Hand-over from customer visit: benchtop three-axis autosampler

The customer makes instruments and sells to analytical laboratories from a catalogue. Its buyers run metals analysis all day and now move the sample tube by hand. They need a benchtop three-axis autosampler that dips a probe into standing tubes and feeds their spectrometer. Expect 800 a year. It is a mid-priced product: cost matters, but a wrong result costs the laboratory more.

What it must work with:
- Four sample racks side by side on a pitch of 110 mm, and ten 50 ml conical tubes, 30 mm across, for standards. The customer's method files use a field of 410 x 270 mm and a stroke of 150 mm, so these are fixed.
- A probe and its tube, 50 g together.
- A 24 V, 80 W desk supply, and control by RS-232 or USB.

What it must do:
- Move at 200 mm/s across the field and 150 mm/s up and down.
- Put the probe within 2 mm of the called position.
- Rinse the probe between samples over at least 100 mm of its length, and never overflow.
- Live with dilute nitric acid, drips and fumes. No metal may touch sample or rinse liquid.
- Survive a careless hand: 60 N on the end of anything that stands out.
- Let the user take out whatever catches the drips, for washing, without tools.

Room: 600 x 600 mm of bench, including anything that loops behind, under a shelf at 700 mm. One person carries it, so 12 kg at most.

The maker has a general instrument workshop: CNC lathes and mills, sheet metal, welding, printing and an assembly bench. It has regular suppliers for castings, mouldings, formed plastics, extrusions, finishing, circuit boards and catalogue drive parts.

# The design

## What the tubes and the bench ask for

The field is wide and shallow, the payload is tiny, and the parts over the tubes live in acid fumes. Motion takes little force. The hand sets the strength: 60 N at the tip of an arm that reaches the front row is about 20 N m at its root.

## Reaching 410 x 270 without blocking the racks

| Choice | Option | Result |
|---|---|---|
| Layout | Bridge on a rail at each side | Two sides to keep in step, and a beam over the racks |
| | Two-link swinging arm | From 50 behind the field, the far corner is √(205² + 320²) = 380 away. One 1.8° step there is 12 mm, so it needs a fine, play-free reducer |
| | **Arm standing out from a rear housing** | Front and sides stay open, and the X drive sits behind a wall |
| Lift | Motor on the arm | 280 g at 0.31 m adds 0.85 N m, about doubling the arm's moment, and puts metal over the tubes |
| | **Motor on the rear wall, push-pull cable** | No metal rides on the post |
| X guide | Two shafts and a belt | The second shaft, 0.44 kg, is lighter than a screw, but brings two more bushes to align |
| | **One shaft, with the screw as second guide** | The screw drives the carriage and guides it too |

The housing is 521 wide and 113 deep. The arm passes through a 468 x 30.5 slot. A folded shield behind the carriage keeps splashes off the main board.

## Carrying the arm on one shaft and a screw

A 12 mm stainless shaft carries the carriage on two dry bushes. The 16 mm lead screw, 86 below, stops it swinging. The arm's own moment, about 0.9 N m, puts 0.9/0.086 = 10 N on the nut.

A hand at the tip gives 60 x 0.356 = 21 N m about the shaft, or about 250 N on shaft and screw. At mid-span each sees about 160 MPa, and stainless 303 yields from about 240. Left free, the shaft would bend nearly 3 mm, so the face plate touches the cover, 1.5 away, first. Then all springs back.

The arm is a 25.4 tube with a 2.4 wall. Its slot faces up, so wear dust stays inside. Bending at the slot's root is about 35 MPa. The tube sits in a split socket with one M5 clamp screw and a 4 mm dowel. I estimate that the seat's edge unloads at 25 N m against the hand's 20; this needs a test.

## Holding a tall post on a small block

The Y block runs on two PET rails bonded into dovetails in the tube. A 60 N push at the post's top, 211 above the arm's axis, is 12.7 N m, or 440 N on each rail. The block's bridge is 7 thick, with 13 of its length left beside the bushing holes, and sees about 60 MPa; PET bears 80.

The 11 mm post is worse. 60 x 191 = 11.5 N m gives 88 MPa. PPSU suits the acid and the price, but it bears 70 and would hold only 48 N. The post is therefore PEEK, which bears about 100 MPa and holds 60 x 100/88 = 68 N at the same size. That is for a plain rod, so the knurl on its lower end must stop short of the block's mouth.

The same push, 402 above the bench, is 24 N m and would tip a loose machine backwards: even centred on the base pan, 10.4 kg gives only 102 x 0.192 = 19.6 about the rear feet. Two countersunk screws beside the front feet therefore hold the pan to the bench, 382 ahead of the rear feet. Without any help from the weight they share 24/0.382 = 63 N; when the push comes from the side, the far one takes about as much alone. A 3 mm screw, 17 deep in a wooden top, holds several times that. On a top that takes no screws, the machine can still tip.

## Drives

Both screws have a lead of 20, so a full step is 0.1 mm.

| Axis | Needed | Available |
|---|---|---|
| X | about 15 N | 0.32 N m x 2π x 0.6 / 0.02 = 60 N at stall, 30 N at speed |
| Y | a few newtons for a light block | a third of 0.42 N m gives 26 N at speed; 79 N at stall, under its bearings' 100 N |
| Z | 62 g = 0.6 N, plus sheath friction | half of 0.42 N m on 31.7 mm gives 6.5 N |

The X driver's limit of 0.32 N m lies just under the belt's 0.33, so the motor stalls before the belt jumps. The 608 bearings at the screw's ends carry far more than 60 N. If the probe meets an obstacle near the bottom of its stroke, the free cable should bow at about 2 N and spare it. On a tube's cap, higher up, the free length is too short for that, and the motor can press with up to 13 N. A hand there takes it on a bevelled 3 mm tip, so the controller cuts the Z motor's current on the way down, to a level to be tested both against the sheath's friction and for the force left at the tip.

## Rinsing 110 mm of probe

The rinse tube reaches down through a notch at the standards rack's rear corner and is 120 deep. The probe stops 10 above its floor, so 110 is rinsed. One pump channel feeds from below and the other draws the overflow. Their bores are 3.2 and 4.8, so the drain draws (4.8/3.2)² = 2.25 times the feed.

## Keeping a formed tray in place

Vacuum-formed trays vary in size. The tray therefore lies between the pan's front lip and a stop that slides 3 mm each way and is set once against its own tray. The stop's slanted ends centre it between two lugs.

## Pieces at 800 a year

That volume pays for a forming tool, but hardly for a set of injection moulds.

| Pieces | Material | Process and what it asks |
|---|---|---|
| Base pan, chassis, cover, face plate, splash shield, X flag | aluminium 5052-H32, 2.5 or 1.5 | laser cut, folded where needed, powder coated; inside radius one thickness, corner reliefs |
| End plates | aluminium 6061-T6, 8 | milled, anodised |
| Motor nut plate, tray stop | aluminium 6061-T6, 6 and 8 | laser cut, tapped, anodised |
| X carriage, Y carriage | aluminium 6061-T6 | milled, anodised |
| Arm tube | aluminium 6061-T6 | turned and milled; seats masked from paint |
| Guide shaft | stainless steel 303 | turned, ground |
| Arm rails, Y block, Z slider | PET | milled |
| Arm cap, Z cap | PET | turned |
| Z post | PEEK | turned |
| Bushings, sheath ferrules, probe eye, finger nut | PPSU | turned |
| Guide plate, Y flag | PP | laser cut |
| Rinse bracket, cup; rinse tube | PP | milled; turned |
| Z rotor, shroud; cable guide | acetal | turned; milled |
| Tray | ABS | vacuum formed, 3° draft |
| Standards rack | ABS, 2 | laser cut, bent hot |
| Two circuit boards | FR4 | etched and assembled |

Bought: motors, screws with nuts, bearings, bushes, belt, pulleys, pump, optical switches, probe, hoses, sockets and fasteners. The screws that travel over the tubes outside the arm are PVDF.

## Ribbon, cable and hoses

A flat ribbon rolls along the floor in a loop of 14 mm radius to a small board under the carriage. The Z cable runs in a PTFE sheath that arches over the housing. Two hoses pass under the housing from the pump to the rinse cup; two more lead back to the rinse and waste bottles.

## Building and servicing

The X unit is built on the bench, set into the chassis on a dowel and screwed down. The main board goes in before it, and the shield and cover after. Once tray, rack and rinse cup are in place, the Z drive slides onto the arm and is held by two thumbscrews. With the cover and its own four screws off, the shield lifts straight out.

Two stainless countersunk wood screws, 3 x 30, come in the box. With the tray out, the user drives them through the pan's floor into the bench.

## Check against the brief

| Target | Verdict |
|---|---|
| Field 410 x 270, stroke 150 | met: 410 x 270 x 151 |
| Four racks at 110, ten standards | racks met: four bays at 110. Standards **missed**: the holes are 30, no wider than the tubes, and must be cut larger |
| 50 g; 200 and 150 mm/s | X and Y met: at 200/20 = 10 turns a second they have 30 N for 15 and 26 for a few. Z not shown: 6.5 - 0.6 = 5.9 N is left for sheath friction, to be tested |
| Within 2 mm | **missed** in the worst case: the step is 0.1, but rail play lets the lowered tip swing 0.1/16 x 168 = 1 sideways and 0.2/25 x 168 = 1.3 along the arm. The slider can turn and lean on its post, which with the guide plate's play adds 0.1/21 x 155 + 0.15 = 0.9; a looser fit, with 0.2 of play, would add 1.6. The carriage's bushes add 0.07/63 x 324 = 0.4, and play across the rails 0.3/25 x 16 = 0.2, so the worst case sideways is 1 + 0.9 + 0.4 + 0.2 = 2.5. Sprung plastic pads in the Y block must take up the rail play, which leaves about 0.9 + 0.4 = 1.3. Their force, their travel and their place beside the guide plate have to be worked out; they are not yet in the list of pieces or the model, and they hold up release. The result and the friction of pads and slider are to be tested |
| Rinse 100 mm, no overflow | rinse met: 110 mm. Overflow **missed** if the drain blocks: nothing senses it, and the cup spills into the tray. A capacitive level sensor outside the cup must stop the pump in time; the rinse tube inside is always full, so whether the sensor sees the level rise round it is to be tested. Its mounting and its lead have to be worked out; it is not yet in the list of pieces or the model, and it holds up release |
| No metal wetted | met: only carbon fibre, PTFE, PP, silicone and the pump's PA6 are, and ABS where it drips |
| Acid fumes | to be tested; the arm relies on its paint, and its slot is open. Nitric acid attacks the pump's PA6 barbs, which must become PP or PVDF |
| 60 N by hand | **missed at the lowered 3 mm probe**, which holds far less, and on a top that takes no screws, where the machine can tip; a bench clamp for it has to be worked out and isn't in the model yet. Question to the buyer: may the probe break, as a spare changed by hand? The post holds 68 N at its own top, but the raised probe ends 237 above the block, where 60 N puts 14.2 N m or 109 MPa on the post: the probe must end no higher than the post. The machine stands once it is screwed to the bench. Post, arm and clamp to be tested, also the arm's twist, because the slot opens the tube |
| Tray out without tools | to be tested: lift the rack off, push the arm aside, raise the cup in its fork and tip the tray's front over the pan's lip. Lifted level by the 14 that the lip asks, the rear rim would pinch the rinse hoses against the housing |
| 600 x 600 bench | 521 x 482 over rigid parts, about 517 deep with the cable at home; its loop elsewhere to be tested |
| Under 700 | 612 at home; to be tested elsewhere |
| 12 kg | met: 10.4 kg |
| 24 V, 80 W | about 50 W estimated, to be tested |
| RS-232 or USB | met: two serial ports and one USB |
| Running all day | not shown: each stroke bends the Z cable to a strain of 0.8/31.7 = 2.5%; its fatigue and the slides' wear are to be tested before release |
| Mid price | not costed; the pieces have to be priced first |

design.py (build123d, millimetres) builds the pieces and their assembly, and ends with product, the parts list, where each made piece names the folder of its shop programs. Its other words: bodies: what moves as one, the first standing still; joins: how the copies of a body hold; joints: a tree, each at 0 in the pose drawn; stops: copies that meet at the end of a range; couples: gears, screws, belts and cables; cables: drawn only; order: each copy with the way it comes from, and how far; show: about six seconds of the product at work; tube: a soft hose that may be pinched shut; yearly: how many are made in a year; spec: the ratings, loads, sizes and flows of such a product; drives: what moves each axis; tools: tool points with their payload; unit: two parts of one bought reducer or screw. Part 1 of 3:

FILE: design.py
"""Benchtop three-axis autosampler. x to the right from the housing's middle, y to the rear from the cover's face, z up from the bench."""
import math

from build123d import *


ARM_X, ARM_Z = -124, 191
X_HOME, X_TRAVEL, Y_TRAVEL, Z_TRAVEL, OVERTRAVEL = -210, 410, 270, 151, 2
LEAD = 20  # both screws: 0.1 for each full step

# Housing
WIDTH, DEPTH, BOTTOM, TOP = 521, 113, 57, 249
SHEET, SEAM = 2.5, 0.4  # the inside bend radius is one thickness
BEND = 2 * SHEET
INNER = WIDTH / 2 - SHEET
FLOOR, BACK = BOTTOM + SHEET, DEPTH - SHEET
LIP_TOP, LEDGE = 77, 17  # the chassis's front lip and top flange
SLOT_X, SLOT_L, SLOT_H = 3, 468, 30.5
COVER_SCREW_X, COVER_SCREW_Y, COVER_SCREW_Z, SUNK_HEAD = 242.5, 102.5, 67, 6.7

# Base pan
PAN_X, PAN_W, PAN_FRONT, PAN_REAR = 18, 476, -336, 84
FOOT_H, PAN_LIP, PAN_SIDE, PAN_WALL = 10, 26.5, 38.5, 45
RISER_Y, RISER_FLANGE, PAN_CORNER = 9.5, 24, 5
FEET = [(PAN_X + side * x, y) for side in (-1, 1) for x, y in ((213, -316), (206, 66))]  # the rear pair clears the risers' flanges
BENCH_SCREWS = [(PAN_X + x, -316) for x in (-193, 193)]  # wood screws 3 x 30 hold the front to the bench when a hand pushes the post: 63 N
PAN_BOLTS = [(PAN_X + x, y) for x in (-227, 227) for y in (22, 72)]
# The tray has 2 of room at each side. Its stop is slid forward between two lugs until the tray lies at the front lip, and its slanted ends centre it
TRAY_STOP_L, TRAY_STOP_W, TRAY_STOP_T, TRAY_STOP_NOSE, TRAY_STOP_SLANT, TRAY_STOP_REACH = 108, 22, 8, 2.5, 6, 3
TRAY_STOP_SCREWS = [(PAN_X + x, TRAY_STOP_NOSE + TRAY_STOP_W / 2) for x in (-35, 35)]

# Tray and standards rack
TRAY_T, TRAY_DRAFT, TRAY_W, TRAY_FRONT, TRAY_REAR, TRAY_RIM, TRAY_TOP = 2.1, 3, 463, -332, 0, 7, 42
TRAY_STEP, RIM_CORNER, FORM_PLAY = 3, 8, 0.1  # the formed floor may come out this much thicker
CHANNEL_Z = FOOT_H + SHEET + FORM_PLAY + TRAY_T
TRAY_LUG_X, TRAY_LUG_W, TRAY_LUG_OUT = 60, 20, 4  # formed in the rear wall
BAYS, BAY_PITCH, BAY_W, BAY_FRONT, BAY_REAR, RIDGE_W, RIDGE_L = 4, 110, 92, -311, -91, 6, 19
CHANNEL_REAR, BAR_REAR, DIMPLE_D, RIDGE_FOOT = -85, -71, 20, 1.4  # draft and fillet widen a ridge so much at its foot
RACK_X, RACK_L, RACK_FRONT, RACK_REAR, RACK_TOP, RACK_T = 17, 448, -66, -4, 74, 2
PLINTH_FRONT, PLINTH_REAR = RACK_FRONT + RACK_T + RIDGE_FOOT, RACK_REAR - RACK_T - RIDGE_FOOT  # the rack's legs straddle the plinth
KEY_W, KEY_NOTCH_H = 16, 7  # a ridge across the rear channel stands in a notch of the rack's rear leg
VIALS, VIAL_D, VIAL_PITCH, VIAL_X, PROBE_Y = 10, 30, 40, -144.5, -31  # 50 ml conical tubes
NOTCH_X, NOTCH_Y, NOTCH_R = -170, -43, 10
VIAL_PLACES = [(VIAL_X + k * VIAL_PITCH, PROBE_Y) for k in range(VIALS)]

# X carriage: x and z from the arm's axis
FACE_Y, FACE_LEFT, FACE_RIGHT, FACE_LOW = 4, -33, 43, -41
CARRIAGE_Y, MOTOR_Y, LUG_Y, WAIST, MOTOR_ROOM = FACE_Y + SHEET, 22, 37, 20, 24
TOP_LUG_RIGHT, TOP_LUG_Z, NUT_LUG_LEFT, NUT_LUG_RIGHT, NUT_LUG_Z = 28, 51, -20, 10, -70
Y_SCREW_SEAT = 18
# The arm's socket runs through the web, and an M5 screw draws a jaw shut on it. 3 N m gives 18 MPa, whose edge unloads at 25 N m; a hand's 60 N at the arm's tip is 20 N m
SOCKET_D, SOCKET_MIDDLE = 24.4, (CARRIAGE_Y + MOTOR_Y) / 2
JAW_TOP, JAW_SLIT, JAW_HINGE, JAW_RELIEF, JAW_ROOT, JAW_SCREW_X = 3, 1.5, 4, 4, 3, -25.5
JAW_LOW = -SOCKET_D / 2 - JAW_HINGE
PIN_D, PIN_L, DOWEL_PRESS = 4, 12, 0.02  # a dowel stands in a hole of the arm, which it clocks and keeps in
FLAG_X, SLIT_L, SLIT_H, LAMP_AT, LAMP_HOLE = 29, 16, 2.5, (35, 9.5), 6.4
LAMP_PROUD = 0.6  # it passes behind the cover at the right end
WINDOW = (22.5, 40.5, -7.5, 15)  # for the Y switch and the lamp
FACE_SCREWS = [(-27, 24), (22, 24), (-14, -28), (4, -28)]
X_SWITCH_AT = (-15, -40)
JUNCTION_X, JUNCTION_Y, JUNCTION_L, JUNCTION_W, JUNCTION_GAP, JUNCTION_HOLES = -2, 22.5, 60, 32, 5, [(0, -11.5), (0, 11.5)]
RIBBON_CLAMP, RIBBON_DROP = (12, 29, 7), 20  # the ribbon's clamp hangs under the board on the same two screws
JUNCTION_PLUGS = {"ribbon": (-22, 0), "Y motor": (18, 11), "Y switch": (12, 2.5), "X switch": (23, 2.5), "lamp": (23, -8)}

RAIL_Y, SHAFT_Z, SCREW_Z, SHAFT_D, SHAFT_SOCKET = 23, 229, 143, 12, 5
BUSH_D, BUSH_L, BUSH_FLANGE, BUSH_T = 14, 15, 20, 1
BUSH_PRESS, BUSH_FITTED = 0.06, SHAFT_D + 0.04  # the bore closes by the whole interference, to 12 E10: 0.07 over the ground shaft
PLATE_T, PLATE_FRONT, PLATE_TOP, PLATE_REAR_TOP, PLATE_STEP_Y = 8, 8, 243, 222, 66
LEFT_PLATE = X_HOME - OVERTRAVEL + FACE_LEFT - BUSH_T
RIGHT_PLATE = X_HOME + X_TRAVEL + OVERTRAVEL + TOP_LUG_RIGHT + BUSH_T
PLATE_SCREW_Z, PLATE_FOOT_Y, PLATE_NOTCH_Y = (132, 208), (18, 42), 32  # each plate is screwed to the rear wall and to the floor
DOWEL_Y, DOWEL_D, DOWEL_L, DOWEL_DEPTH = 30, 4, 10, 7.7  # the right plate is dowelled to the floor, and the screw sets the left one's place
PLATE_SCREWS = [(x, z) for x in (LEFT_PLATE - PLATE_T / 2, RIGHT_PLATE + PLATE_T / 2) for z in PLATE_SCREW_Z]
BEARING_BORE, BEARING_D, BEARING_W, BEARING_LIP, SHIM = 8, 22, 7, 19, 0.5  # bearing 608
BEARING_SEAT, JOURNAL_D = BEARING_D - 0.01, BEARING_BORE + 0.005  # M7 and k5
X_SCREW_D, X_NUT_D, X_NUT_L, X_NUT_FLANGE, X_NUT_HOLES = 16, 22, 25, 5, (-15.5, 15.5)
X_MOTOR_Y, X_MOTOR_Z, BELT_TAKE_UP = 78, 92, 6
BELT_C = math.hypot(X_MOTOR_Y - RAIL_Y, SCREW_Z - X_MOTOR_Z)
BELT_ANGLE = math.degrees(math.atan2(SCREW_Z - X_MOTOR_Z, RAIL_Y - X_MOTOR_Y))
NUT_PLATE_W, NUT_PLATE_T, NUT_PLATE_HOLE = 56, 6, 32  # it slides with the motor, so that one key tensions the belt
NUT_PLATE_NOTCH = (32, 5)  # whichever side is down, it passes over the base screw and its nut
PULLEY_TEETH, PULLEY_D, PULLEY_BORE, PULLEY_HUB, PULLEY_L, BELT_W = 40, 24.96, 6.35, 7, 16, 6  # GT2
PULLEY_X = RIGHT_PLATE + PLATE_T + 1
THIN, SHIELD_Y, SHIELD_TOP, SHIELD_LIP, SHIELD_PLAY = 1.5, 64, 245, 14, 2  # with the cover off, the shield lifts straight out
SHIELD_TAB_Y, SHIELD_TAB_Z, SHIELD_SCREWS = 46, (170, 238), [(53, 180), (53, 228)]
TAB_PLAY = 0.3  # at each end plate, for the powder coat and the folds; the screws draw the tabs out
SHIELD_LEFT, SHIELD_RIGHT = LEFT_PLATE + TAB_PLAY, RIGHT_PLATE - TAB_PLAY
RIBBON_X, RIBBON_W, RIBBON_T, FLOOR_CLAMP, LOOP_X = -45, 18, 1, (-24, 24), 49  # the loop rolls half as far as the carriage: from x = 5 to 212
X_FLAG_Y, X_FLAG_W, X_FLAG_H, X_FLAG_SCREWS = 50, 18, 19, [(-4.5, -13), (4.5, -13)]
X_FLAG_Z = ARM_Z + X_SWITCH_AT[1]

# Steppers: side, length, hole pitch, hole, pilot, pilot height, shaft, shaft length, front cap, rear cap, corner
NEMA17 = dict(side=42.3, length=40, pitch=31, hole=3, pilot=22, boss=2, shaft=5, reach=24, front=8, rear=9, corner=4.5)  # NEMA 17
NEMA23 = dict(side=56.4, length=41, pitch=47.14, hole=5.1, pilot=38.1, boss=1.6, shaft=PULLEY_BORE, reach=21, front=5, rear=14, corner=4)  # NEMA 23
ACTUATOR = {**NEMA17, "shaft": 8}  # NEMA 17 with the Y screw for its shaft, in bearings that take the thrust
FLAT_DEPTH, FLAT_L = 0.5, 15
NEMA17_HOLES = [(x * NEMA17["pitch"] / 2, y * NEMA17["pitch"] / 2) for x, y in ((-1, 1), (1, -1), (1, 1), (-1, -1))]
X_MOTOR_HOLES = [(X_MOTOR_Y + y * NEMA23["pitch"] / 2, X_MOTOR_Z + z * NEMA23["pitch"] / 2) for y in (-1, 1) for z in (-1, 1)]

# Arm and Y drive: x and z from the arm's axis
ARM_D, ARM_WALL, ARM_END = 25.4, 2.4, -328
SPIGOT_D, SPIGOT_Y, CAP_SEAT = SOCKET_D - 0.02, MOTOR_Y - 0.3, 21  # the tube's turned ends; its shoulder stops at the carriage's face
PILOT_SEAT, PILOT_DEPTH, PIN_HOLE = NEMA17["pilot"] + 0.15, 2.2, PIN_D + 0.02  # the tube's end centres the Y motor, NEMA 17
ARM_SLOT_W, ARM_SLOT_REAR, ARM_SLOT_FRONT, ARM_SLOT_R = 9.5, -1, -314, 2
RAIL_SEAT, RAIL_OUT, RAIL_H, RAIL_REAR, RAIL_FRONT = 11.2, 16, 6.3, -4, -316
# The milled rails slide in from the front, are clamped on their seats in a jig, and a flexible epoxy is wicked in along their whole length
DOVETAIL_W, DOVETAIL_ANGLE, DOVETAIL_R, DOVETAIL_END, BOND_LINE = 7.7, 60, 3, FACE_Y - 0.5, 0.05
TONGUE_OUT = 12.5  # a low tongue of each rail runs on to the cap, which keeps it in
CAP_H, CAP_ROUND, CAP_SPIGOT, CAP_SCREW_Y = 5, 2, 9, -323.5
Y_SCREW_D, Y_SCREW_NECK, Y_JOURNAL_D, Y_JOURNAL_L = 9.5, 4, 6, 8
SADDLE_D, SADDLE_L, SADDLE_BORE, SADDLE_NECK, SADDLE_SHOULDER, SADDLE_DIP = 17.6, 32, 10.3, 8.2, 5.3, 1.3
FIN_W, FIN_L, FIN_TOP, FIN_LAND, FIN_SIDE = 9, 38, 11, 6, 10.3
SADDLE_Y, Y_NUT_D, Y_NUT_L, Y_NUT_THREAD, Y_NUT_STUB, Y_NUT_FLATS = ARM_SLOT_REAR - OVERTRAVEL, 16, 12, 14.29, 9.5, 14  # 9/16-18 UNF mount
NUT_LOCK_Y = SADDLE_Y - (SADDLE_L + FIN_L) / 2  # a set screw bites the nut's round body, wherever its thread has stopped
# A hand's 60 N at the top of the post puts 440 N on each rail, and 59 MPa on the block's bridge between the bushings, where PET bears 80.
BLOCK_LEFT, BLOCK_RIGHT, BLOCK_LOW, BLOCK_TOP, BLOCK_REAR, BLOCK_FRONT, BLOCK_ROUND = -19.5, 32.5, -10, 20, -2.5, -27.5, 4
BLOCK_MOUTH, SLIDE_PLAY, PAINT_ROOM = 22, 0.3, 0.3
THUMB_Y, THUMB_D, THUMB_H, BUSHING_D, BUSHING_FLANGE, BUSHING_T = (-9.5, -20.5), 9.5, 10, 6, 7.5, 1.5
FLAG_W, FLAG_L, FLAG_T, FLAG_GRIP = 8, 26, 1, 6
FLAG_SCREW = (FLAG_X - 0.5, BLOCK_REAR - 3.5)
GUIDE_T, GUIDE_LEFT, GUIDE_REAR, GUIDE_NOSE = 3, 14.5, -10, 4.5

# Z drive
POST_X, POST_Y, POST_D = 23.5, -15.5, 11
PRESS = 0.09  # interference of fits in plastics
POST_SEAT, POST_DEPTH, POST_SPIGOT, POST_IN_CAP = POST_D - PRESS, 22, 9, 10
GUIDE_SCREWS = [(POST_X + x, POST_Y - 8.5) for x in (-4, 4)]
HEAD_D, HEAD_OFFSET, CABLE_OFFSET, NOSE_D = 19, 3, 8.5, 9
SLIDER_H, Z_CAP_H, TOP_GAP = 21, 15, 2
SLIT_DEPTH, SLIT_W, CRIMP_DEPTH, CRIMP_H = 8.4, 1.5, 4.8, 5
CABLE_D, SHEATH_D, PROBE_D, PROBE_L, PROBE_TIP = 1.6, 3.175, 3, 275, 173  # the sheath is 1/8 inch PTFE tube with a bore of 2.1, in which the cable has 0.5 of play
# Each end of the sheath passes a plain hole and is flanged hot. A ferrule clamps the flange on a shoulder, so nothing narrows the bore; 13 N gives 2.9 MPa there
SHEATH_HOLE, FLANGE_D, FLANGE_T, FLANGE_SEAT = 3.2, 4, 0.5, 9
FERRULE_M, FERRULE_L, FERRULE_NOSE, FERRULE_BORE, FERRULE_SLOT = 5, 8, 3, 2, (1, 1.2)
FERRULE_IN = FLANGE_SEAT - FLANGE_T - FERRULE_L
PROBE_OFFSET = PROBE_Y - POST_Y
EYE_D, EYE_T, EYE_FLAT, EYE_STEM, EYE_M, EYE_THREAD = 7.4, 1.4, 5, 11.5, 6, 5.5  # 0.2 N m on the nut gives 51 MPa in the blade's neck
FINGER_NUT_D, FINGER_NUT_L, FINGER_NUT_RELIEF = 10, 7, (6.8, 2)
SLIDER_Z = ARM_Z + BLOCK_TOP + Z_TRAVEL
Z_CAP_Z = SLIDER_Z + SLIDER_H + OVERTRAVEL + TOP_GAP
POST_Z = ARM_Z + BLOCK_TOP - POST_DEPTH
POST_L = Z_CAP_Z + POST_IN_CAP - POST_Z

# Rear wall, as seen from behind about the rotor's axis, heights from the wall's outside
ROTOR_AT, ROTOR_D, ROTOR_LOW, ROTOR_TOP, HUB_D, HUB_TOP = (35, 106), 65, 6.5, 14.5, 20, 21.5
GROOVE_H, GROOVE_W = 12, 2
CABLE_R = (ROTOR_D - CABLE_D) / 2
# The vane darkens the home switch, at 90 degrees, from 2 below home, where the probe is 3 over the rinse cup, up to the stop.
VANE_R, VANE_T, VANE_LOW, VANE_SWEEP, STOP_HEAD, STOP_ANGLE = 28.5, 2, 1.5, 20, 7, 75.5
VANE_ANGLE = STOP_ANGLE + math.degrees(math.asin(STOP_HEAD / 2 / VANE_R) + OVERTRAVEL / CABLE_R)
# The cable's curled tail leaves the groove on a level, tangent arc: 3.6% of strain. The rim is cut away where the two part.
TAIL_R, TAIL_ANGLE, TAIL_SWEEP, RELIEF_SWEEP, RELIEF_W, RELIEF_CORNER = 22, 75, 125, (-4, 57), 8, 2
CLAMP_R, CLAMP_SWEEP, CLAMP_SEAT_D, CLAMP_PINCH = 17.5, 100, 12.4, 0.2
SHROUD_D, SHROUD_BORE, SHROUD_RELIEF, SHROUD_SCREW_R = 90, 66, 72, 40
SHEATH_BLOCK_Y, SHEATH_BLOCK, SHEATH_SCREWS = 54, (26, 24, 18), (-7.5, 7.5)
SWITCH_L, SWITCH_W, SWITCH_BASE, SWITCH_FORK, SWITCH_GAP, SWITCH_EAR = 12.5, 6.4, 2.5, 8, 3.2, 11
PUMP_AT, PUMP_FLANGE, PUMP_HOLES, PUMP_HEAD, PUMP_H, PUMP_MOTOR = (-185, 94), 60, 48, 52, 27, 37
PUMP_BARB_Y, PUMP_REACH, PUMP_MOTOR_L = 16, 38, 46
ROCKER_AT, POWER_AT, USB_AT, USB_SCREWS = (200, 222), (150, 84), (200, 156), (-13, 13)
SERIAL_AT, AUX_AT, SERIAL_PITCH, AUX_PITCH = [(200, 176), (200, 196)], (150, 196), 25, 33.3  # D-sub shells E and A
D_SUBS = [(at, SERIAL_PITCH) for at in SERIAL_AT] + [(AUX_AT, AUX_PITCH)]
BOARD_AT, BOARD_L, BOARD_W, BOARD_T, STANDOFF = (-15, 190), 220, 90, 1.6, 10
BOARD_HOLES = [(u, v) for u in (-104, 0, 104) for v in (-39, 39)]
BOARD_Y = BACK - STANDOFF
MAIN_PLUGS = {"pump": (-88, -37), "Z switch": (-70, -37), "ribbon": (-30, -36), "Z motor": (16, -37), "X motor": (52, -37), "switch": (76, -37), "power": (90, -37),
              "USB": (102, -18), "COM1": (102, 2), "COM2": (102, 20), "aux": (68, 36)}

# Rinse station, about the bracket's middle on the cover's face
RINSE_X, RINSE_Z = X_HOME + POST_X, 100
BRACKET_W, BRACKET_H, BRACKET_T, FORK_W, FORK_LOW, FORK_REACH, FORK_STEP, FORK_SLOT, FORK_ROOT = 38, 50, 2.5, 19, -26, -36.5, 3, 8, -15
BRACKET_SCREWS, FORK_ROUND = (-13, 8), 2
# A pilot stands beside each screw in the cover's slot. With both at their slots' left ends, the cup is upright under the probe and needs no setting
BRACKET_SLOT, PILOT_X, PILOT_D, PILOT_H = 14, -5.5, 4.2, 2
BRACKET_SLOT_X = RINSE_X + PILOT_X + (BRACKET_SLOT - PILOT_D) / 2 - 0.07  # with room for the paint
CUP_W, CUP_H, CUP_WELL, CUP_FLOOR, CUP_NECK, DRAIN_H = 25.4, 43, 17, 15, 12, 20
# The tube reaches down behind the rack, so that it rinses all of the probe that the tallest vial wets
STEM_D, STEM_BORE, STEM_LOW, STEM_HIGH, STEM_FLOOR = 12.7, 9, -93, 35, 8
CUP_Z = RINSE_Z + BRACKET_H / 2
RINSE_DIP = PROBE_TIP - (CUP_Z + STEM_LOW + STEM_FLOOR + 10)  # the controller stops the probe 10 above the tube's floor
ELBOW_H, ELBOW_REACH, ELBOW_THREAD, HOSE_GRIP = 6, 15, 4, 8  # M6 x 1 and M8 x 1 taper, sealed with PTFE tape; drawn parallel
# The pump's two channels with their hoses and elbows. The drain draws 2.25 times what the feed gives, so the cup can't fill unless the drain blocks
FEED = dict(d=6.4, bore=3.2, bend=11, stem=3.6, barb=4.4, way=2.4, thread=6, level=20)
DRAIN = dict(d=8, bore=4.8, bend=14, stem=5.2, barb=6, way=4, thread=8, level=10)

PITCH = {3: 0.5, 4: 0.7, 5: 0.8, 6: 1, 8: 1, 12: 1, Y_NUT_THREAD: 1.411}
CLEAR = {3: 3.4, 4: 4.5, 5: 5.5}
CLINCH = {3: (4.2, 6.3, 1.5), 4: (5.4, 7.9, 2), 5: (6.4, 8.7, 2)}  # hole, body, height
X, Y, Z = Vector(1, 0, 0), Vector(0, 1, 0), Vector(0, 0, 1)
UP, DOWN = (Align.CENTER, Align.CENTER, Align.MIN), (Align.CENTER, Align.CENTER, Align.MAX)


def polar(radius, angle):
    return radius * math.cos(math.radians(angle)), radius * math.sin(math.radians(angle))


def tail(sweep, radius=TAIL_R):
    """A point of the arc in which the cable's tail lies on the rotor, so many degrees from where it leaves the groove."""
    return tuple(a + b for a, b in zip(polar(CABLE_R - TAIL_R, TAIL_ANGLE), polar(radius, TAIL_ANGLE - sweep)))


def core(m):
    """The stock drill for a thread."""
    return round((m - PITCH[m]) * 20) / 20


def facing(at, way, x_way=None):
    """The place at a point whose z runs along way."""
    return Location(Plane(Vector(at), x_dir=x_way, z_dir=way))


def rear(u, v, height=0, about=ROTOR_AT):
    """A point behind the housing, given as seen from there."""
    return Vector(about[0] - u, DEPTH + height, about[1] + v)


def front(y):
    """Sketch plane (x, z) at y; it faces the front."""
    return Plane.XZ.offset(-y)


def box(x0, x1, y0, y1, z0, z1, mode=Mode.ADD):
    with Locations(((x0 + x1) / 2, (y0 + y1) / 2, (z0 + z1) / 2)):
        Box(abs(x1 - x0), abs(y1 - y0), abs(z1 - z0), mode=mode)


def rectangle(u0, u1, v0, v1, radius=0, mode=Mode.ADD):
    with Locations(((u0 + u1) / 2, (v0 + v1) / 2)):
        RectangleRounded(u1 - u0, v1 - v0, radius, mode=mode) if radius else Rectangle(u1 - u0, v1 - v0, mode=mode)


def rod(at, way, d, length, mode=Mode.ADD):
    with Locations(facing(at, way)):
        Cylinder(d / 2, length, align=UP, mode=mode)


def drill(points, way, d, depth):
    for at in points:
        rod(at, way, d, depth, Mode.SUBTRACT)


def countersink(points, way):
    for at in points:
        with Locations(facing(at, way)):
            Cone(SUNK_HEAD / 2, CLEAR[3] / 2, (SUNK_HEAD - CLEAR[3]) / 2, align=UP, mode=Mode.SUBTRACT)
    drill(points, way, CLEAR[3], SHEET)


def tap(rows):
    """Tapped holes: (mouths, way in, thread, depth, blind). A blind one is drilled two pitches further."""
    for points, way, m, depth, blind in rows:
        drill(points, way, m, depth)
        if blind:
            drill(points, way, core(m), depth + 2 * PITCH[m])


def corners(sketch, *points):
    return [v for v in sketch.vertices() if any(math.dist((v.X, v.Y), p) < 0.01 for p in points)]


def sector(inner, outer, start, end, corner=0):
    """A part of a ring, between two angles."""
    with BuildSketch() as part:
        Circle(outer)
        Circle(inner, mode=Mode.SUBTRACT)
        Polygon((0, 0), *[polar(2 * outer, start + (end - start) * k / 8) for k in range(9)], align=None, mode=Mode.INTERSECT)
        if corner:
            fillet(corners(part, *[polar(r, a) for r in (inner, outer) for a in (start, end)]), corner)
    return part.sketch


def folded(points, t):
    """Section of a sheet folded square along the middle line through points, with an inside radius of one thickness."""
    line = [Vector(p) for p in points]
    ways = [(b - a).normalized() for a, b in zip(line, line[1:])]
    left = [Z.cross(w) * (t / 2) for w in ways]
    shifts = [left[0], *(a + b for a, b in zip(left, left[1:])), left[-1]]
    turns = [a.cross(b).Z for a, b in zip(ways, ways[1:])]
    outline = [p - s for p, s in zip(line, shifts)] + [p + s for p, s in zip(line, shifts)][::-1]
    with BuildSketch() as section:
        Polygon(*[(p.X, p.Y) for p in outline], align=None)
        for side, radius in ((1, t), (-1, 2 * t)):
            fillet(corners(section, *[tuple(p + s * side * turn)[:2] for p, s, turn in zip(line[1:], shifts[1:], turns)]), radius)
    return section.sketch


# ---------------------------------------------------------------- sheet metal
PAN_SINKS = [([(x, y, FOOT_H + SHEET) for x, y in places], -Z) for places in (FEET, BENCH_SCREWS)]
PAN_HOLES = [([(x, y, BOTTOM) for x, y in PAN_BOLTS], -Z, 6.6, SHEET),  # wide, so that the housing can be squared to the tray
             ([(x, y, FOOT_H) for x, y in PAN_BOLTS], Z, 10.5, SHEET)]  # for the screws and their key


def make_base_pan():
    left, right, mid = PAN_X - PAN_W / 2, PAN_X + PAN_W / 2, SHEET / 2
    floor, ledge, relief = FOOT_H + mid, BOTTOM - mid, BEND + mid
    sides = folded([(left + RISER_FLANGE, ledge), (left + mid, ledge), (left + mid, floor), (right - mid, floor), (right - mid, ledge), (right - RISER_FLANGE, ledge)], SHEET)
    ends = folded([(PAN_FRONT + mid, PAN_LIP), (PAN_FRONT + mid, floor), (PAN_REAR - mid, floor), (PAN_REAR - mid, PAN_WALL)], SHEET)
    with BuildPart() as pan:
        extrude(front(PAN_REAR) * sides, PAN_REAR - PAN_FRONT, dir=-Y)
        box(left, right, PAN_FRONT, RISER_Y, PAN_SIDE, BOTTOM, Mode.SUBTRACT)
        fillet(pan.edges().filter_by(Axis.X).filter_by_position(Axis.Z, PAN_SIDE - 0.1, PAN_SIDE + 0.1), PAN_CORNER)
        box(left + BEND, right - BEND, PAN_FRONT, PAN_REAR, 0, FOOT_H + BEND, Mode.SUBTRACT)
        extrude(Plane.YZ.offset(left + BEND) * ends, PAN_W - 2 * BEND, dir=X)
        for y, way, top in ((PAN_FRONT, 1, PAN_LIP), (PAN_REAR, -1, PAN_WALL)):  # front lip and rear wall
            box(left + SHEET + SEAM, right - SHEET - SEAM, y, y + way * SHEET, FOOT_H + relief, top)
            for x, inward in ((left, 1), (right, -1)):  # corner reliefs
                box(x, x + inward * relief, y, y + way * relief, 0, FOOT_H + relief, Mode.SUBTRACT)
        with BuildSketch(Plane.XY.offset(FOOT_H)):  # the tray's stop is set in these
            with Locations(*TRAY_STOP_SCREWS):
                SlotCenterToCenter(2 * TRAY_STOP_REACH, CLEAR[4], rotation=90)
        extrude(amount=SHEET, mode=Mode.SUBTRACT)
        for row in PAN_HOLES:
            drill(*row)
        for row in PAN_SINKS:
            countersink(*row)
    return pan.part


FRONT_SCREWS = [(x, COVER_SCREW_Z) for x in (-COVER_SCREW_X, COVER_SCREW_X)]
TOP_SCREWS = [(x, COVER_SCREW_Y) for x in (-COVER_SCREW_X, COVER_SCREW_X)]
SHROUD_SCREWS = [polar(SHROUD_SCREW_R, 60 + 90 * k) for k in range(4)]
PUMP_SCREWS = [(u * PUMP_HOLES / 2, v * PUMP_HOLES / 2) for u in (-1, 1) for v in (-1, 1)]
WALL_NUTS = [rear(*p) for p in SHROUD_SCREWS] + [rear(*p, about=PUMP_AT) for p in PUMP_SCREWS]
GUIDE_NUTS = [rear(CABLE_R + u, SHEATH_BLOCK_Y) for u in SHEATH_SCREWS]
BOARD_SCREWS = [(BOARD_AT[0] + u, DEPTH, BOARD_AT[1] + v) for u, v in BOARD_HOLES]
LEFT_FOOT, RIGHT_FOOT = ([(x, y, BOTTOM) for y in PLATE_FOOT_Y] for x in (LEFT_PLATE - PLATE_T / 2, RIGHT_PLATE + PLATE_T / 2))
RIBBON_SCREWS = [(FLOOR_CLAMP[0] + u, FLOOR_CLAMP[1] + v) for u, v in JUNCTION_HOLES]
CHASSIS_SINKS = [([rear(0, VANE_R + SWITCH_EAR)], -Y), (RIGHT_FOOT, Z)]  # the right foot stands over the pan's flange
CHASSIS_HOLES = [([(x, SHEET, z) for x, z in FRONT_SCREWS], Y, CLINCH[3][0], SHEET),
                 ([(x, y, TOP - SHEET) for x, y in TOP_SCREWS], -Z, CLINCH[3][0], SHEET),
                 ([(x, y, BOTTOM) for x, y in PAN_BOLTS], Z, CLINCH[5][0], SHEET),
                 (WALL_NUTS, -Y, CLINCH[3][0], SHEET), (GUIDE_NUTS, -Y, CLINCH[4][0], SHEET), (BOARD_SCREWS, -Y, CLEAR[3], SHEET),
                 ([rear(*polar(VANE_R, STOP_ANGLE))], -Y, 4.1, SHEET), ([(x, y, BOTTOM) for x, y in RIBBON_SCREWS], Z, CLINCH[3][0], SHEET),
                 ([(x, DEPTH, z) for x, z in PLATE_SCREWS], -Y, CLEAR[4], SHEET), (LEFT_FOOT, Z, CLEAR[4], SHEET),
                 ([(RIGHT_PLATE + PLATE_T / 2, DOWEL_Y, BOTTOM)], Z, DOWEL_D + 0.1, SHEET)]


def make_chassis():
    mid = SHEET / 2
    floor, ledge, fold = BOTTOM + mid, TOP - SHEET - mid, INNER - BEND
    ends = folded([(-INNER - mid, TOP), (-INNER - mid, floor), (INNER + mid, floor), (INNER + mid, TOP)], SHEET)
    lip = folded([(SHEET + mid, LIP_TOP), (SHEET + mid, floor), (3 * BEND, floor)], SHEET)
    back = folded([(DEPTH - 3 * BEND, floor), (DEPTH - mid, floor), (DEPTH - mid, ledge), (DEPTH - LEDGE, ledge)], SHEET)
    with BuildPart() as chassis:
        extrude(front(DEPTH) * ends, DEPTH, dir=-Y)
        fillet(chassis.edges().filter_by(Axis.X).group_by(Axis.Z)[-1].group_by(Axis.Y)[0], BEND)
        box(-WIDTH, WIDTH, 0, SHEET + SEAM, BOTTOM, BOTTOM + BEND, Mode.SUBTRACT)  # room for the cover's lower corners
        box(-fold - SHEET, fold + SHEET, 0, SHEET + BEND + mid, BOTTOM, FLOOR, Mode.SUBTRACT)  # bend reliefs
        box(-fold - SHEET, fold + SHEET, DEPTH - BEND - mid, DEPTH, BOTTOM, FLOOR, Mode.SUBTRACT)
        extrude(Plane.YZ * lip, fold, both=True)
        extrude(Plane.YZ * back, fold, both=True)
        box(SEAM - INNER, INNER - SEAM, BACK, DEPTH, BOTTOM + BEND + SHEET, TOP - SHEET - BEND - SHEET)
        with BuildSketch(front(DEPTH)):  # rear cut-outs
            with Locations(ROTOR_AT):
                Circle(NEMA17["pilot"] / 2 + 0.1)
                with Locations(*NEMA17_HOLES):
                    Circle(CLEAR[3] / 2)
                with Locations((0, VANE_R)):
                    Rectangle(SWITCH_W + 0.4, SWITCH_L + 0.4)
            with Locations(PUMP_AT):
                Circle(PUMP_MOTOR / 2 + 0.5)
            with Locations(ROCKER_AT):
                Rectangle(13, 19.2)
            with Locations(POWER_AT):
                Circle(6.1)
            with Locations(USB_AT):
                Rectangle(13, 12)
                with Locations(*[(u, 0) for u in USB_SCREWS]):
                    Circle(CLEAR[3] / 2)
            for at, pitch in D_SUBS:
                with Locations(at):
                    RectangleRounded(pitch - 5, 11.4, 2)
                    SlotCenterToCenter(pitch, 3.2)
        extrude(amount=SHEET, mode=Mode.SUBTRACT)
        for row in CHASSIS_HOLES:
            drill(*row)
        for row in CHASSIS_SINKS:
            countersink(*row)
    return chassis.part


COVER_SINKS = [([(x, 0, z) for x, z in FRONT_SCREWS], Y), ([(x, y, TOP) for x, y in TOP_SCREWS], -Z)]


def make_cover():
    mid = SHEET / 2
    section = folded([(DEPTH, TOP - mid), (mid, TOP - mid), (mid, BOTTOM)], SHEET)
    with BuildPart() as cover:
        extrude(Plane.YZ * section, INNER - SEAM, both=True)
        with BuildSketch(front(SHEET)):
            with Locations((SLOT_X, ARM_Z)):
                SlotOverall(SLOT_L, SLOT_H)
            with Locations(*[(BRACKET_SLOT_X, RINSE_Z + z) for z in BRACKET_SCREWS]):  # for the rinse bracket's pilots and screws
                SlotOverall(BRACKET_SLOT, CLEAR[4])
        extrude(amount=SHEET, mode=Mode.SUBTRACT)
        for row in COVER_SINKS:
            countersink(*row)
    return cover.part


def make_splash_shield():
    mid, low, high = THIN / 2, *SHIELD_TAB_Z
    wall, motor_top = SHIELD_Y + mid, X_MOTOR_Z + (NEMA23["side"] + BELT_TAKE_UP) / 2
    section = folded([(wall, FLOOR + 0.5), (wall, SHIELD_TOP - mid), (SHIELD_Y + SHIELD_LIP, SHIELD_TOP - mid)], THIN)
    tabs = folded([(SHIELD_RIGHT - mid, SHIELD_TAB_Y), (SHIELD_RIGHT - mid, wall), (SHIELD_LEFT + mid, wall), (SHIELD_LEFT + mid, SHIELD_TAB_Y)], THIN)
    with BuildPart() as shield:
        extrude(Plane.YZ.offset(LEFT_PLATE + SEAM) * section, RIGHT_PLATE - LEFT_PLATE - 2 * SEAM, dir=X)
        for x in (SHIELD_LEFT, SHIELD_RIGHT):  # bend reliefs
            box(x - 3 * THIN, x + 3 * THIN, SHIELD_Y, SHIELD_Y + SHIELD_LIP, low - 2, SHIELD_TOP, Mode.SUBTRACT)
        extrude(Plane.XY.offset(low) * tabs, high - low, dir=Z)
        with BuildSketch(front(SHIELD_Y + THIN)):  # ways for the ribbon and the X motor
            with Locations((RIBBON_X, FLOOR)):
                RectangleRounded(RIBBON_W + 6, 14, 3)
            rectangle(RIGHT_PLATE - NEMA23["length"] - SHIELD_PLAY, WIDTH, 0, motor_top + SHIELD_PLAY, 3)
        extrude(amount=THIN, mode=Mode.SUBTRACT)
        drill([(LEFT_PLATE, y, z) for y, z in SHIELD_SCREWS], X, CLEAR[3], RIGHT_PLATE - LEFT_PLATE)
    return shield.part


def make_x_flag():
    section = folded([(X_HOME + X_SWITCH_AT[0] - LEFT_PLATE, 0), (THIN / 2, 0), (THIN / 2, -X_FLAG_H)], THIN)
    with BuildPart() as flag:
        extrude(Plane.XZ * section, X_FLAG_W / 2, both=True)
        drill([(0, y, z) for y, z in X_FLAG_SCREWS], X, CLEAR[3], THIN)
    return flag.part


FACE_SINKS = [([(x, FACE_Y, z) for x, z in FACE_SCREWS], Y)]
MOTOR_KEY_HOLE = 6


def make_face_plate():
    with BuildPart() as plate:
        with BuildSketch(front(CARRIAGE_Y)) as outline:
            rectangle(FACE_LEFT, FACE_RIGHT, FACE_LOW, TOP_LUG_Z)
            rectangle(NUT_LUG_LEFT, NUT_LUG_RIGHT, NUT_LUG_Z, 0)
            fillet(outline.vertices(), 3)
            Circle(ARM_D / 2 + SEAM, mode=Mode.SUBTRACT)
            with Locations(*NEMA17_HOLES[:2]):
                Circle(MOTOR_KEY_HOLE / 2, mode=Mode.SUBTRACT)
            with Locations((FLAG_X, 0)):
                SlotOverall(SLIT_L, SLIT_H, mode=Mode.SUBTRACT)
            with Locations(LAMP_AT):
                Circle(LAMP_HOLE / 2, mode=Mode.SUBTRACT)
        extrude(amount=SHEET)
        countersink(*FACE_SINKS[0])
    return plate.part


# ---------------------------------------------------------------- tray, rack and rinse station
def well(x0, x1, y0, y1, z, grow, top=CHANNEL_Z + 4 * TRAY_STEP, radius=0.8):
    """A drafted hollow of the tray with its floor at z, sized at its top; grow gives the same on the sheet's underside."""
    with BuildPart() as hollow:
        with BuildSketch(Plane.XY.offset(top)):
            rectangle(x0 - grow, x1 + grow, y0 - grow, y1 + grow)
        extrude(amount=z - grow - top, taper=TRAY_DRAFT)
        fillet([e for e in hollow.edges() if e.center().Z < top - 0.01], radius + grow)
    return hollow.part


def tray_room(grow):
    """All that lies above the tray's floor; grown by its thickness, the tray as well."""
    bays = [PAN_X + (k - (BAYS - 1) / 2) * BAY_PITCH for k in range(BAYS)]
    left, right, half = PAN_X - TRAY_W / 2, PAN_X + TRAY_W / 2, BAY_W / 2
    out_l, out_r, out_f, out_b = left - 10, right + 10, TRAY_FRONT - 10, TRAY_REAR + 10
    bay_z, ridge_z = CHANNEL_Z + TRAY_STEP, CHANNEL_Z + 2 * TRAY_STEP
    edges = [out_l, *[x + side * half for x in bays for side in (-1, 1)], out_r]
    hollows = [(x - half + RIDGE_W, x + half - RIDGE_W, out_f + 2, BAY_REAR, bay_z) for x in bays]
    hollows += [(out_l + 2, out_r - 2, BAY_FRONT + RIDGE_L, BAY_REAR - RIDGE_L, bay_z)]
    hollows += [(a, b, out_f + 4, CHANNEL_REAR, CHANNEL_Z) for a, b in zip(edges[::2], edges[1::2])]  # drain channels
    hollows += [(out_l - 4, out_r + 4, y0, y1, CHANNEL_Z) for y0, y1 in ((out_f, BAY_FRONT), (BAR_REAR, PLINTH_FRONT))]
    hollows += [(a, b, PLINTH_REAR, TRAY_REAR - 0.7, CHANNEL_Z) for a, b in ((out_l - 4, RACK_X - KEY_W / 2), (RACK_X + KEY_W / 2, out_r + 4))]  # rear channel, each side of the key
    hollows += [(a, b, BAY_REAR, out_b - 4, CHANNEL_Z) for a, b in ((out_l - 2, edges[1] - RIDGE_W), (edges[-2] + RIDGE_W, out_r + 2))]
    basin = well(left, right, TRAY_FRONT, TRAY_REAR, CHANNEL_Z, grow, top=TRAY_TOP, radius=2)
    parts = [well(out_l, out_r, out_f, TRAY_REAR + 0.15, ridge_z, grow, top=TRAY_TOP)] + [well(*h, grow) for h in hollows]
    lugs = [well(x - TRAY_LUG_W / 2, x + TRAY_LUG_W / 2, RACK_REAR, TRAY_REAR + TRAY_LUG_OUT, CHANNEL_Z, grow, top=TRAY_TOP) for x in (PAN_X - TRAY_LUG_X, PAN_X + TRAY_LUG_X)]
    with BuildPart() as room:
        add(parts)
        with Locations(*[(x, y, CHANNEL_Z - grow) for x, y in VIAL_PLACES]):  # seats for the tubes' tips
            Cone(DIMPLE_D / 2 - 2 * TRAY_STEP + 0.4 * grow, DIMPLE_D / 2 + TRAY_STEP + 0.4 * grow, 3 * TRAY_STEP, align=UP)
        add(basin, mode=Mode.INTERSECT)
        add(lugs)
    return room.part


def make_tray():
    outside, inside = tray_room(TRAY_T), tray_room(0)
    with BuildPart() as tray:
        with BuildSketch(Plane.XY.offset(TRAY_TOP)):
            rectangle(PAN_X - TRAY_W / 2 - TRAY_RIM, PAN_X + TRAY_W / 2 + TRAY_RIM, TRAY_FRONT - TRAY_RIM, TRAY_REAR + TRAY_RIM, RIM_CORNER)
        extrude(amount=-TRAY_T)
        fillet(tray.edges().group_by(Axis.Z)[0], 1.5)
        add(outside)
        add(inside, mode=Mode.SUBTRACT)
    return tray.part


TRAY_STOP_TAPS = [([(x - PAN_X, y, 0) for x, y in TRAY_STOP_SCREWS], Z, 4, TRAY_STOP_T, False)]


def make_tray_stop():
    with BuildPart() as stop:
        with BuildSketch() as outline:
            rectangle(-TRAY_STOP_L / 2, TRAY_STOP_L / 2, TRAY_STOP_NOSE, TRAY_STOP_NOSE + TRAY_STOP_W)
            chamfer(outline.vertices().group_by(Axis.Y)[0], TRAY_STOP_SLANT)
            fillet(outline.vertices().group_by(Axis.Y)[-1], 3)
        extrude(amount=TRAY_STOP_T)
        tap(TRAY_STOP_TAPS)
    return stop.part


def make_standards_rack():
    mid, left = RACK_T / 2, RACK_X - RACK_L / 2
    section = folded([(RACK_REAR - mid, CHANNEL_Z), (RACK_REAR - mid, RACK_TOP - mid), (RACK_FRONT + mid, RACK_TOP - mid), (RACK_FRONT + mid, CHANNEL_Z)], RACK_T)
    with BuildPart() as rack:
        extrude(Plane.YZ.offset(left) * section, RACK_L, dir=X)
        with BuildSketch():  # notch for the rinse cup
            rectangle(left - 2 * NOTCH_R, NOTCH_X, NOTCH_Y, 2 * NOTCH_R, NOTCH_R)
        extrude(amount=RACK_TOP, mode=Mode.SUBTRACT)
        with BuildSketch(front(RACK_REAR)):  # notch for the tray's key
            with Locations((RACK_X, CHANNEL_Z)):
                RectangleRounded(KEY_W + 2 * RIDGE_FOOT, 2 * KEY_NOTCH_H, 1)
        extrude(amount=RACK_T, mode=Mode.SUBTRACT)
        drill([(x, y, RACK_TOP) for x, y in VIAL_PLACES], -Z, VIAL_D, RACK_T)
    return rack.part


BRACKET_TAPS = [([(0, 0, z) for z in BRACKET_SCREWS], -Y, 4, 10, True)]


def make_rinse_bracket():
    top = BRACKET_H / 2
    with BuildPart() as bracket:
        box(-BRACKET_W / 2, BRACKET_W / 2, -BRACKET_T, 0, -top, top)
        box(-FORK_W / 2, FORK_W / 2, FORK_LOW, 0, -top, top)
        box(-FORK_W / 2, FORK_W / 2, FORK_REACH, 0, FORK_STEP, top)
        box(-FORK_SLOT / 2, FORK_SLOT / 2, FORK_REACH, FORK_ROOT, -top, top, Mode.SUBTRACT)
        uprights = bracket.edges().filter_by(Axis.Z).filter_by_position(Axis.Y, FORK_REACH - 1, FORK_ROOT + 1)
        lips = uprights.group_by(Axis.Y)[0].sort_by(Axis.X)[1:3]  # these grip the tube, and stay square
        fillet([e for e in uprights if e not in lips], FORK_ROUND)
        drill([(0, PROBE_Y, top)], -Z, STEM_D, top - FORK_STEP)
        for z in BRACKET_SCREWS:
            rod((PILOT_X, 0, z), Y, PILOT_D, PILOT_H)
        chamfer(bracket.edges().group_by(Axis.Y)[-1], 0.3)
        tap(BRACKET_TAPS)
    return bracket.part


CUP_TAPS = [([(-CUP_W / 2, 0, DRAIN_H)], X, DRAIN["thread"], CUP_W / 2 - 6, False)]


def make_rinse_cup():
    with BuildPart() as cup:
        with BuildSketch():
            RectangleRounded(CUP_W, CUP_W, 3)
            Circle(CUP_NECK / 2, mode=Mode.SUBTRACT)
        extrude(amount=CUP_H)
        drill([(0, 0, CUP_H)], -Z, CUP_WELL, CUP_H - CUP_FLOOR)  # the overflow gathers round the tube
        tap(CUP_TAPS)
    return cup.part


def make_rinse_tube():
    with BuildPart() as tube:
        rod((0, 0, 0), -Z, STEM_D + PRESS, -STEM_LOW)
        rod((0, 0, 0), Z, CUP_NECK + PRESS, STEM_HIGH)
        chamfer(tube.edges().group_by(Axis.Z)[0] + tube.edges().group_by(Axis.Z)[-1], 0.4)
        drill([(0, 0, STEM_HIGH)], -Z, STEM_BORE, STEM_HIGH - STEM_LOW - STEM_FLOOR)
        drill([(0, 0, STEM_LOW)], Z, FEED["thread"], STEM_FLOOR)
    return tube.part


# ---------------------------------------------------------------- X axis; the end plates stand on their inner faces' plane, x = 0
DOWEL_HOLES = [([(PLATE_T / 2, DOWEL_Y, FLOOR)], Z, DOWEL_D - DOWEL_PRESS, DOWEL_DEPTH)]


def plate_taps(way):
    rows = [([(way * PLATE_T / 2, BACK, z) for z in PLATE_SCREW_Z], -Y, 4, 11, True), ([(0, y, z) for y, z in SHIELD_SCREWS], X * way, 3, PLATE_T, False)]
    rows += [([(way * PLATE_T / 2, y, FLOOR) for y in PLATE_FOOT_Y], Z, *((3, 7) if way > 0 else (4, 11)), True)]
    return rows + [([(0, X_FLAG_Y + y, X_FLAG_Z + z) for y, z in X_FLAG_SCREWS], -X, 3, PLATE_T, False)] * (way < 0)

def end_plate(way):
    with BuildPart() as plate:
        with BuildSketch(Plane.YZ) as outline:
            Polygon((PLATE_FRONT, FLOOR), (BACK, FLOOR), (BACK, PLATE_REAR_TOP), (PLATE_STEP_Y, PLATE_REAR_TOP), (PLATE_STEP_Y, PLATE_TOP), (PLATE_FRONT, PLATE_TOP), align=None)
            if way > 0:  # the carriage's switch and lamp pass here
                rectangle(0, PLATE_NOTCH_Y, ARM_Z - WAIST - 8, ARM_Z + WAIST + 8, mode=Mode.SUBTRACT)
            fillet(outline.vertices(), 5)
        extrude(amount=way * PLATE_T)
        drill([(0, RAIL_Y, SCREW_Z)], X * way, BEARING_SEAT, BEARING_W)
        drill([(0, RAIL_Y, SCREW_Z)], X * way, BEARING_LIP, PLATE_T)
        drill([(0, RAIL_Y, SHAFT_Z)], X * way, SHAFT_D, SHAFT_SOCKET)
        chamfer(plate.edges().filter_by(GeomType.CIRCLE).filter_by(lambda e: abs(e.center().X) < 0.01 and e.radius > 5.5), 0.4)
        if way > 0:
            drill([(0, RAIL_Y, SHAFT_Z)], X, CLEAR[5], PLATE_T)
            drill(*DOWEL_HOLES[0])
            with BuildSketch(Plane.YZ):  # the motor slides in these to tension the belt
                with Locations((X_MOTOR_Y, X_MOTOR_Z)):
                    SlotCenterToCenter(BELT_TAKE_UP, NEMA23["pilot"] + 0.1, rotation=BELT_ANGLE)
                with Locations(*X_MOTOR_HOLES):
                    SlotCenterToCenter(BELT_TAKE_UP, CLEAR[4], rotation=BELT_ANGLE)
            extrude(amount=PLATE_T, mode=Mode.SUBTRACT)
        tap(plate_taps(way))
    return plate.part


def make_left_end_plate():
    return end_plate(-1)


def make_right_end_plate():
    return end_plate(1)


NUT_PLATE_TAPS = [([(y - X_MOTOR_Y, z - X_MOTOR_Z, 0) for y, z in X_MOTOR_HOLES], Z, 4, NUT_PLATE_T, False)]


def make_motor_nut_plate():
    with BuildPart() as plate:
        with BuildSketch():
            RectangleRounded(NUT_PLATE_W, NUT_PLATE_W, 4)
            Circle(NUT_PLATE_HOLE / 2, mode=Mode.SUBTRACT)  # it passes over the pulley
            with PolarLocations(NUT_PLATE_W / 2, 4):
                RectangleRounded(2 * NUT_PLATE_NOTCH[1], NUT_PLATE_NOTCH[0], 3, mode=Mode.SUBTRACT)
        extrude(amount=NUT_PLATE_T)
        tap(NUT_PLATE_TAPS)
    return plate.part


SHAFT_L, SHAFT_FIT, SHAFT_TAP = RIGHT_PLATE - LEFT_PLATE + 2 * SHAFT_SOCKET - 0.5, 0.03, 12


def make_guide_shaft():
    with BuildPart() as shaft:
        rod((0, 0, 0), -Z, SHAFT_D - SHAFT_FIT, SHAFT_L)
        chamfer(shaft.edges().filter_by(GeomType.CIRCLE), 0.5)
        tap([([(0, 0, 0)], -Z, 5, SHAFT_TAP, True)])
    return shaft.part


CARRIAGE_TAPS = [([(x, CARRIAGE_Y, z) for x, z in FACE_SCREWS], Y, 3, 6.5, True),
                 ([(NUT_LUG_RIGHT, RAIL_Y, SCREW_Z - ARM_Z + z) for z in X_NUT_HOLES], -X, 4, 9, True),
                 ([(FLAG_X, MOTOR_Y, -SWITCH_EAR)], -Y, 3, 7, True),
                 ([(X_SWITCH_AT[0], LUG_Y, X_SWITCH_AT[1] + SWITCH_EAR)], -Y, 3, 7, True),
                 ([(JUNCTION_X + u, JUNCTION_Y - v, NUT_LUG_Z) for u, v in JUNCTION_HOLES], Z, 3, 7.5, True),
                 ([(JAW_SCREW_X, SOCKET_MIDDLE, JAW_TOP + JAW_SLIT)], Z, 5, 11, True)]
JAW_HOLES = [([(JAW_SCREW_X, SOCKET_MIDDLE, JAW_LOW)], Z, CLEAR[5], JAW_TOP - JAW_LOW)]
PIN_MOUTH, PIN_WAY = (WINDOW[0], SOCKET_MIDDLE, 0), 5  # the dowel is driven in flush, through the window's outer side


def make_x_carriage():
    shaft, screw = SHAFT_Z - ARM_Z, SCREW_Z - ARM_Z
    with BuildPart() as carriage:
        with BuildSketch(front(MOTOR_Y)) as web:  # its back is the seat of the Y motor, NEMA 17
            rectangle(FACE_LEFT, FACE_RIGHT, -WAIST, WAIST)
            rectangle(FACE_LEFT, TOP_LUG_RIGHT, 0, TOP_LUG_Z)
            rectangle(NUT_LUG_LEFT, NUT_LUG_RIGHT, NUT_LUG_Z, 0)
            fillet(corners(web, (TOP_LUG_RIGHT, WAIST), (NUT_LUG_RIGHT, -WAIST)), 6.5)
            rectangle(FACE_LEFT, NUT_LUG_LEFT, -WAIST, JAW_LOW, mode=Mode.SUBTRACT)
            with Locations(((FACE_LEFT + JAW_ROOT) / 2, JAW_LOW - JAW_RELIEF / 2)):  # it frees the jaw from the nut's lug
                SlotCenterToCenter(JAW_ROOT - FACE_LEFT, JAW_RELIEF, mode=Mode.SUBTRACT)
            rectangle(*WINDOW, 3.5, Mode.SUBTRACT)
        extrude(amount=MOTOR_Y - CARRIAGE_Y)
        box(FACE_LEFT, TOP_LUG_RIGHT, MOTOR_Y, LUG_Y, MOTOR_ROOM, TOP_LUG_Z)
        box(NUT_LUG_LEFT, NUT_LUG_RIGHT, MOTOR_Y, LUG_Y, NUT_LUG_Z, -MOTOR_ROOM)
        drill([(0, CARRIAGE_Y, 0)], Y, SOCKET_D, MOTOR_Y - CARRIAGE_Y)
        drill([(x, CARRIAGE_Y, z) for x, z in NEMA17_HOLES[:2]], Y, MOTOR_KEY_HOLE, Y_SCREW_SEAT - CARRIAGE_Y)
        drill([(x, CARRIAGE_Y, z) for x, z in NEMA17_HOLES[:2]], Y, CLEAR[3], MOTOR_Y)
        drill([(FACE_LEFT, RAIL_Y, shaft)], X, BUSH_D, TOP_LUG_RIGHT - FACE_LEFT)
        drill([(NUT_LUG_LEFT, RAIL_Y, screw)], X, X_NUT_D, NUT_LUG_RIGHT - NUT_LUG_LEFT)
        mouths = [(FACE_LEFT, RAIL_Y, shaft), (TOP_LUG_RIGHT, RAIL_Y, shaft), (NUT_LUG_RIGHT, RAIL_Y, screw)]
        chamfer([e for e in carriage.edges().filter_by(GeomType.CIRCLE) if any((e.arc_center - Vector(m)).length < 0.01 for m in mouths)], 0.4)
        chamfer([e for e in carriage.edges().group_by(Axis.Y)[0].filter_by(GeomType.CIRCLE) if abs(2 * e.radius - SOCKET_D) < 0.01], 0.3)
        box(FACE_LEFT, 0, CARRIAGE_Y, MOTOR_Y, JAW_TOP, JAW_TOP + JAW_SLIT, Mode.SUBTRACT)
        drill([PIN_MOUTH], -X, PIN_D - DOWEL_PRESS, PIN_L)
        drill([PIN_MOUTH], X, PIN_WAY, FACE_RIGHT - WINDOW[0])
        drill(*JAW_HOLES[0])
        tap(CARRIAGE_TAPS)
    return carriage.part


# ---------------------------------------------------------------- Y axis, about the arm's axis
ARM_BORE = ARM_D - 2 * ARM_WALL
ARM_HOLES = [([(0, CAP_SCREW_Y, -ARM_D / 2)], Z, CLEAR[3], ARM_WALL + 1)]


def make_arm_tube():
    with BuildPart() as tube:
        rod((0, CARRIAGE_Y, 0), -Y, ARM_D, CARRIAGE_Y - ARM_END)
        rod((0, CARRIAGE_Y, 0), Y, SPIGOT_D, SPIGOT_Y - CARRIAGE_Y)
        drill([(0, SPIGOT_Y, 0)], -Y, ARM_BORE, SPIGOT_Y - ARM_END)
        drill([(0, SPIGOT_Y, 0)], -Y, PILOT_SEAT, PILOT_DEPTH)
        chamfer(tube.edges().group_by(Axis.Y)[-1], 0.3)
        drill([(0, ARM_END, 0)], Y, CAP_SEAT, CAP_SPIGOT + 0.5)
        with BuildSketch():
            rectangle(-ARM_SLOT_W / 2, ARM_SLOT_W / 2, ARM_SLOT_FRONT, ARM_SLOT_REAR, ARM_SLOT_R)
        extrude(amount=ARM_D, mode=Mode.SUBTRACT)
        for way in (-1, 1):  # the rails' dovetails
            with BuildSketch(Plane((way * RAIL_SEAT, 0, 0), x_dir=Y, z_dir=X * way)):
                rectangle(ARM_END - DOVETAIL_W, DOVETAIL_END, -DOVETAIL_W / 2, DOVETAIL_W / 2, DOVETAIL_R)
            extrude(amount=ARM_WALL, taper=90 - DOVETAIL_ANGLE, mode=Mode.SUBTRACT)
        drill([(0, SOCKET_MIDDLE, 0)], X, PIN_HOLE, ARM_D / 2)
        drill(*ARM_HOLES[0])
    return tube.part


def rail_section():
    foot = DOVETAIL_W / 2 - BOND_LINE
    side = [(foot, 0), (RAIL_H / 2, (foot - RAIL_H / 2) * math.tan(math.radians(DOVETAIL_ANGLE))), (RAIL_H / 2, RAIL_OUT - RAIL_SEAT)]
    return side + [(-y, z) for y, z in side[::-1]]


def make_arm_rail():
    """Along x as the arm lies along y, standing on its seat."""
    with BuildPart() as rail:
        with BuildSketch(Plane.YZ.offset(ARM_END)):
            Polygon(*rail_section(), align=None)
        extrude(amount=RAIL_REAR - ARM_END)
        box(ARM_END, RAIL_FRONT, -RAIL_H, RAIL_H, TONGUE_OUT - RAIL_SEAT, RAIL_OUT, Mode.SUBTRACT)
    return rail.part


CAP_BORE, CAP_FIT = Y_JOURNAL_D + 0.1, 0.08
CAP_TAPS = [([(0, -CAP_SEAT / 2, ARM_END - CAP_SCREW_Y)], Y, 3, CAP_SEAT / 2 - 2, False)]


def make_arm_cap():
    with BuildPart() as cap:
        rod((0, 0, 0), Z, ARM_D, CAP_H)
        fillet(cap.edges().group_by(Axis.Z)[-1], CAP_ROUND)
        rod((0, 0, 0), -Z, CAP_SEAT - CAP_FIT, CAP_SPIGOT)
        drill([(0, 0, -CAP_SPIGOT)], Z, CAP_BORE, CAP_SPIGOT)  # plain bearing of the Y screw
        chamfer(cap.edges().group_by(Axis.Z)[0].sort_by(SortBy.RADIUS)[-1], 0.5)
        tap(CAP_TAPS)
    return cap.part


SADDLE_TAPS = [([(0, y, FIN_TOP) for y in THUMB_Y], -Z, 4, FIN_TOP - 4, False), ([(0, NUT_LOCK_Y, FIN_TOP)], -Z, 3, FIN_TOP - SADDLE_NECK, False),
               ([(0, SADDLE_Y - SADDLE_L, 0)], Y, Y_NUT_THREAD, Y_NUT_STUB + 2.2, True)]


def make_y_carriage():
    """Low enough to pass through the tube off centre before its fin is lifted into the slot."""
    r, corner = SADDLE_D / 2, (SADDLE_SHOULDER, SADDLE_NECK)
    side = polar(r, math.degrees(math.atan2(corner[1], corner[0]) - math.acos(r / math.hypot(*corner))))
    crown = [(FIN_W / 2, SADDLE_NECK), (FIN_W / 2, FIN_SIDE), (FIN_LAND / 2, FIN_TOP)]
    with BuildPart() as carriage:
        with BuildSketch(Plane.XY.offset(SADDLE_NECK)):
            rectangle(-FIN_W / 2, FIN_W / 2, SADDLE_Y - FIN_L, SADDLE_Y, ARM_SLOT_R + 0.5)
        extrude(amount=FIN_TOP - SADDLE_NECK)
        with BuildSketch(front(SADDLE_Y)):
            Polygon(*crown, *[(-x, z) for x, z in crown[::-1]], align=None)
        extrude(amount=FIN_L, mode=Mode.INTERSECT)
        with BuildSketch(front(SADDLE_Y)):
            Circle(r)
            Polygon((0, 0), side, corner, (-corner[0], corner[1]), (-side[0], side[1]), align=None)
            rectangle(-r, r, SADDLE_NECK, FIN_TOP, mode=Mode.SUBTRACT)
        extrude(amount=SADDLE_L)
        drill([(0, SADDLE_Y, 0)], -Y, SADDLE_BORE, SADDLE_L)
        tap(SADDLE_TAPS)
    return carriage.part


BLOCK_TAPS = [([(x, y, BLOCK_LOW) for x, y in GUIDE_SCREWS], Z, 3, 8, True), ([(*FLAG_SCREW, BLOCK_LOW)], Z, 3, 0.4 - BLOCK_LOW, True)]
BLOCK_BORE, RAIL_WAY, RAIL_WAY_H, FLAG_SLIT = ARM_D + SLIDE_PLAY + PAINT_ROOM, RAIL_OUT + SLIDE_PLAY / 2, RAIL_H + 0.2, FLAG_T + 0.2
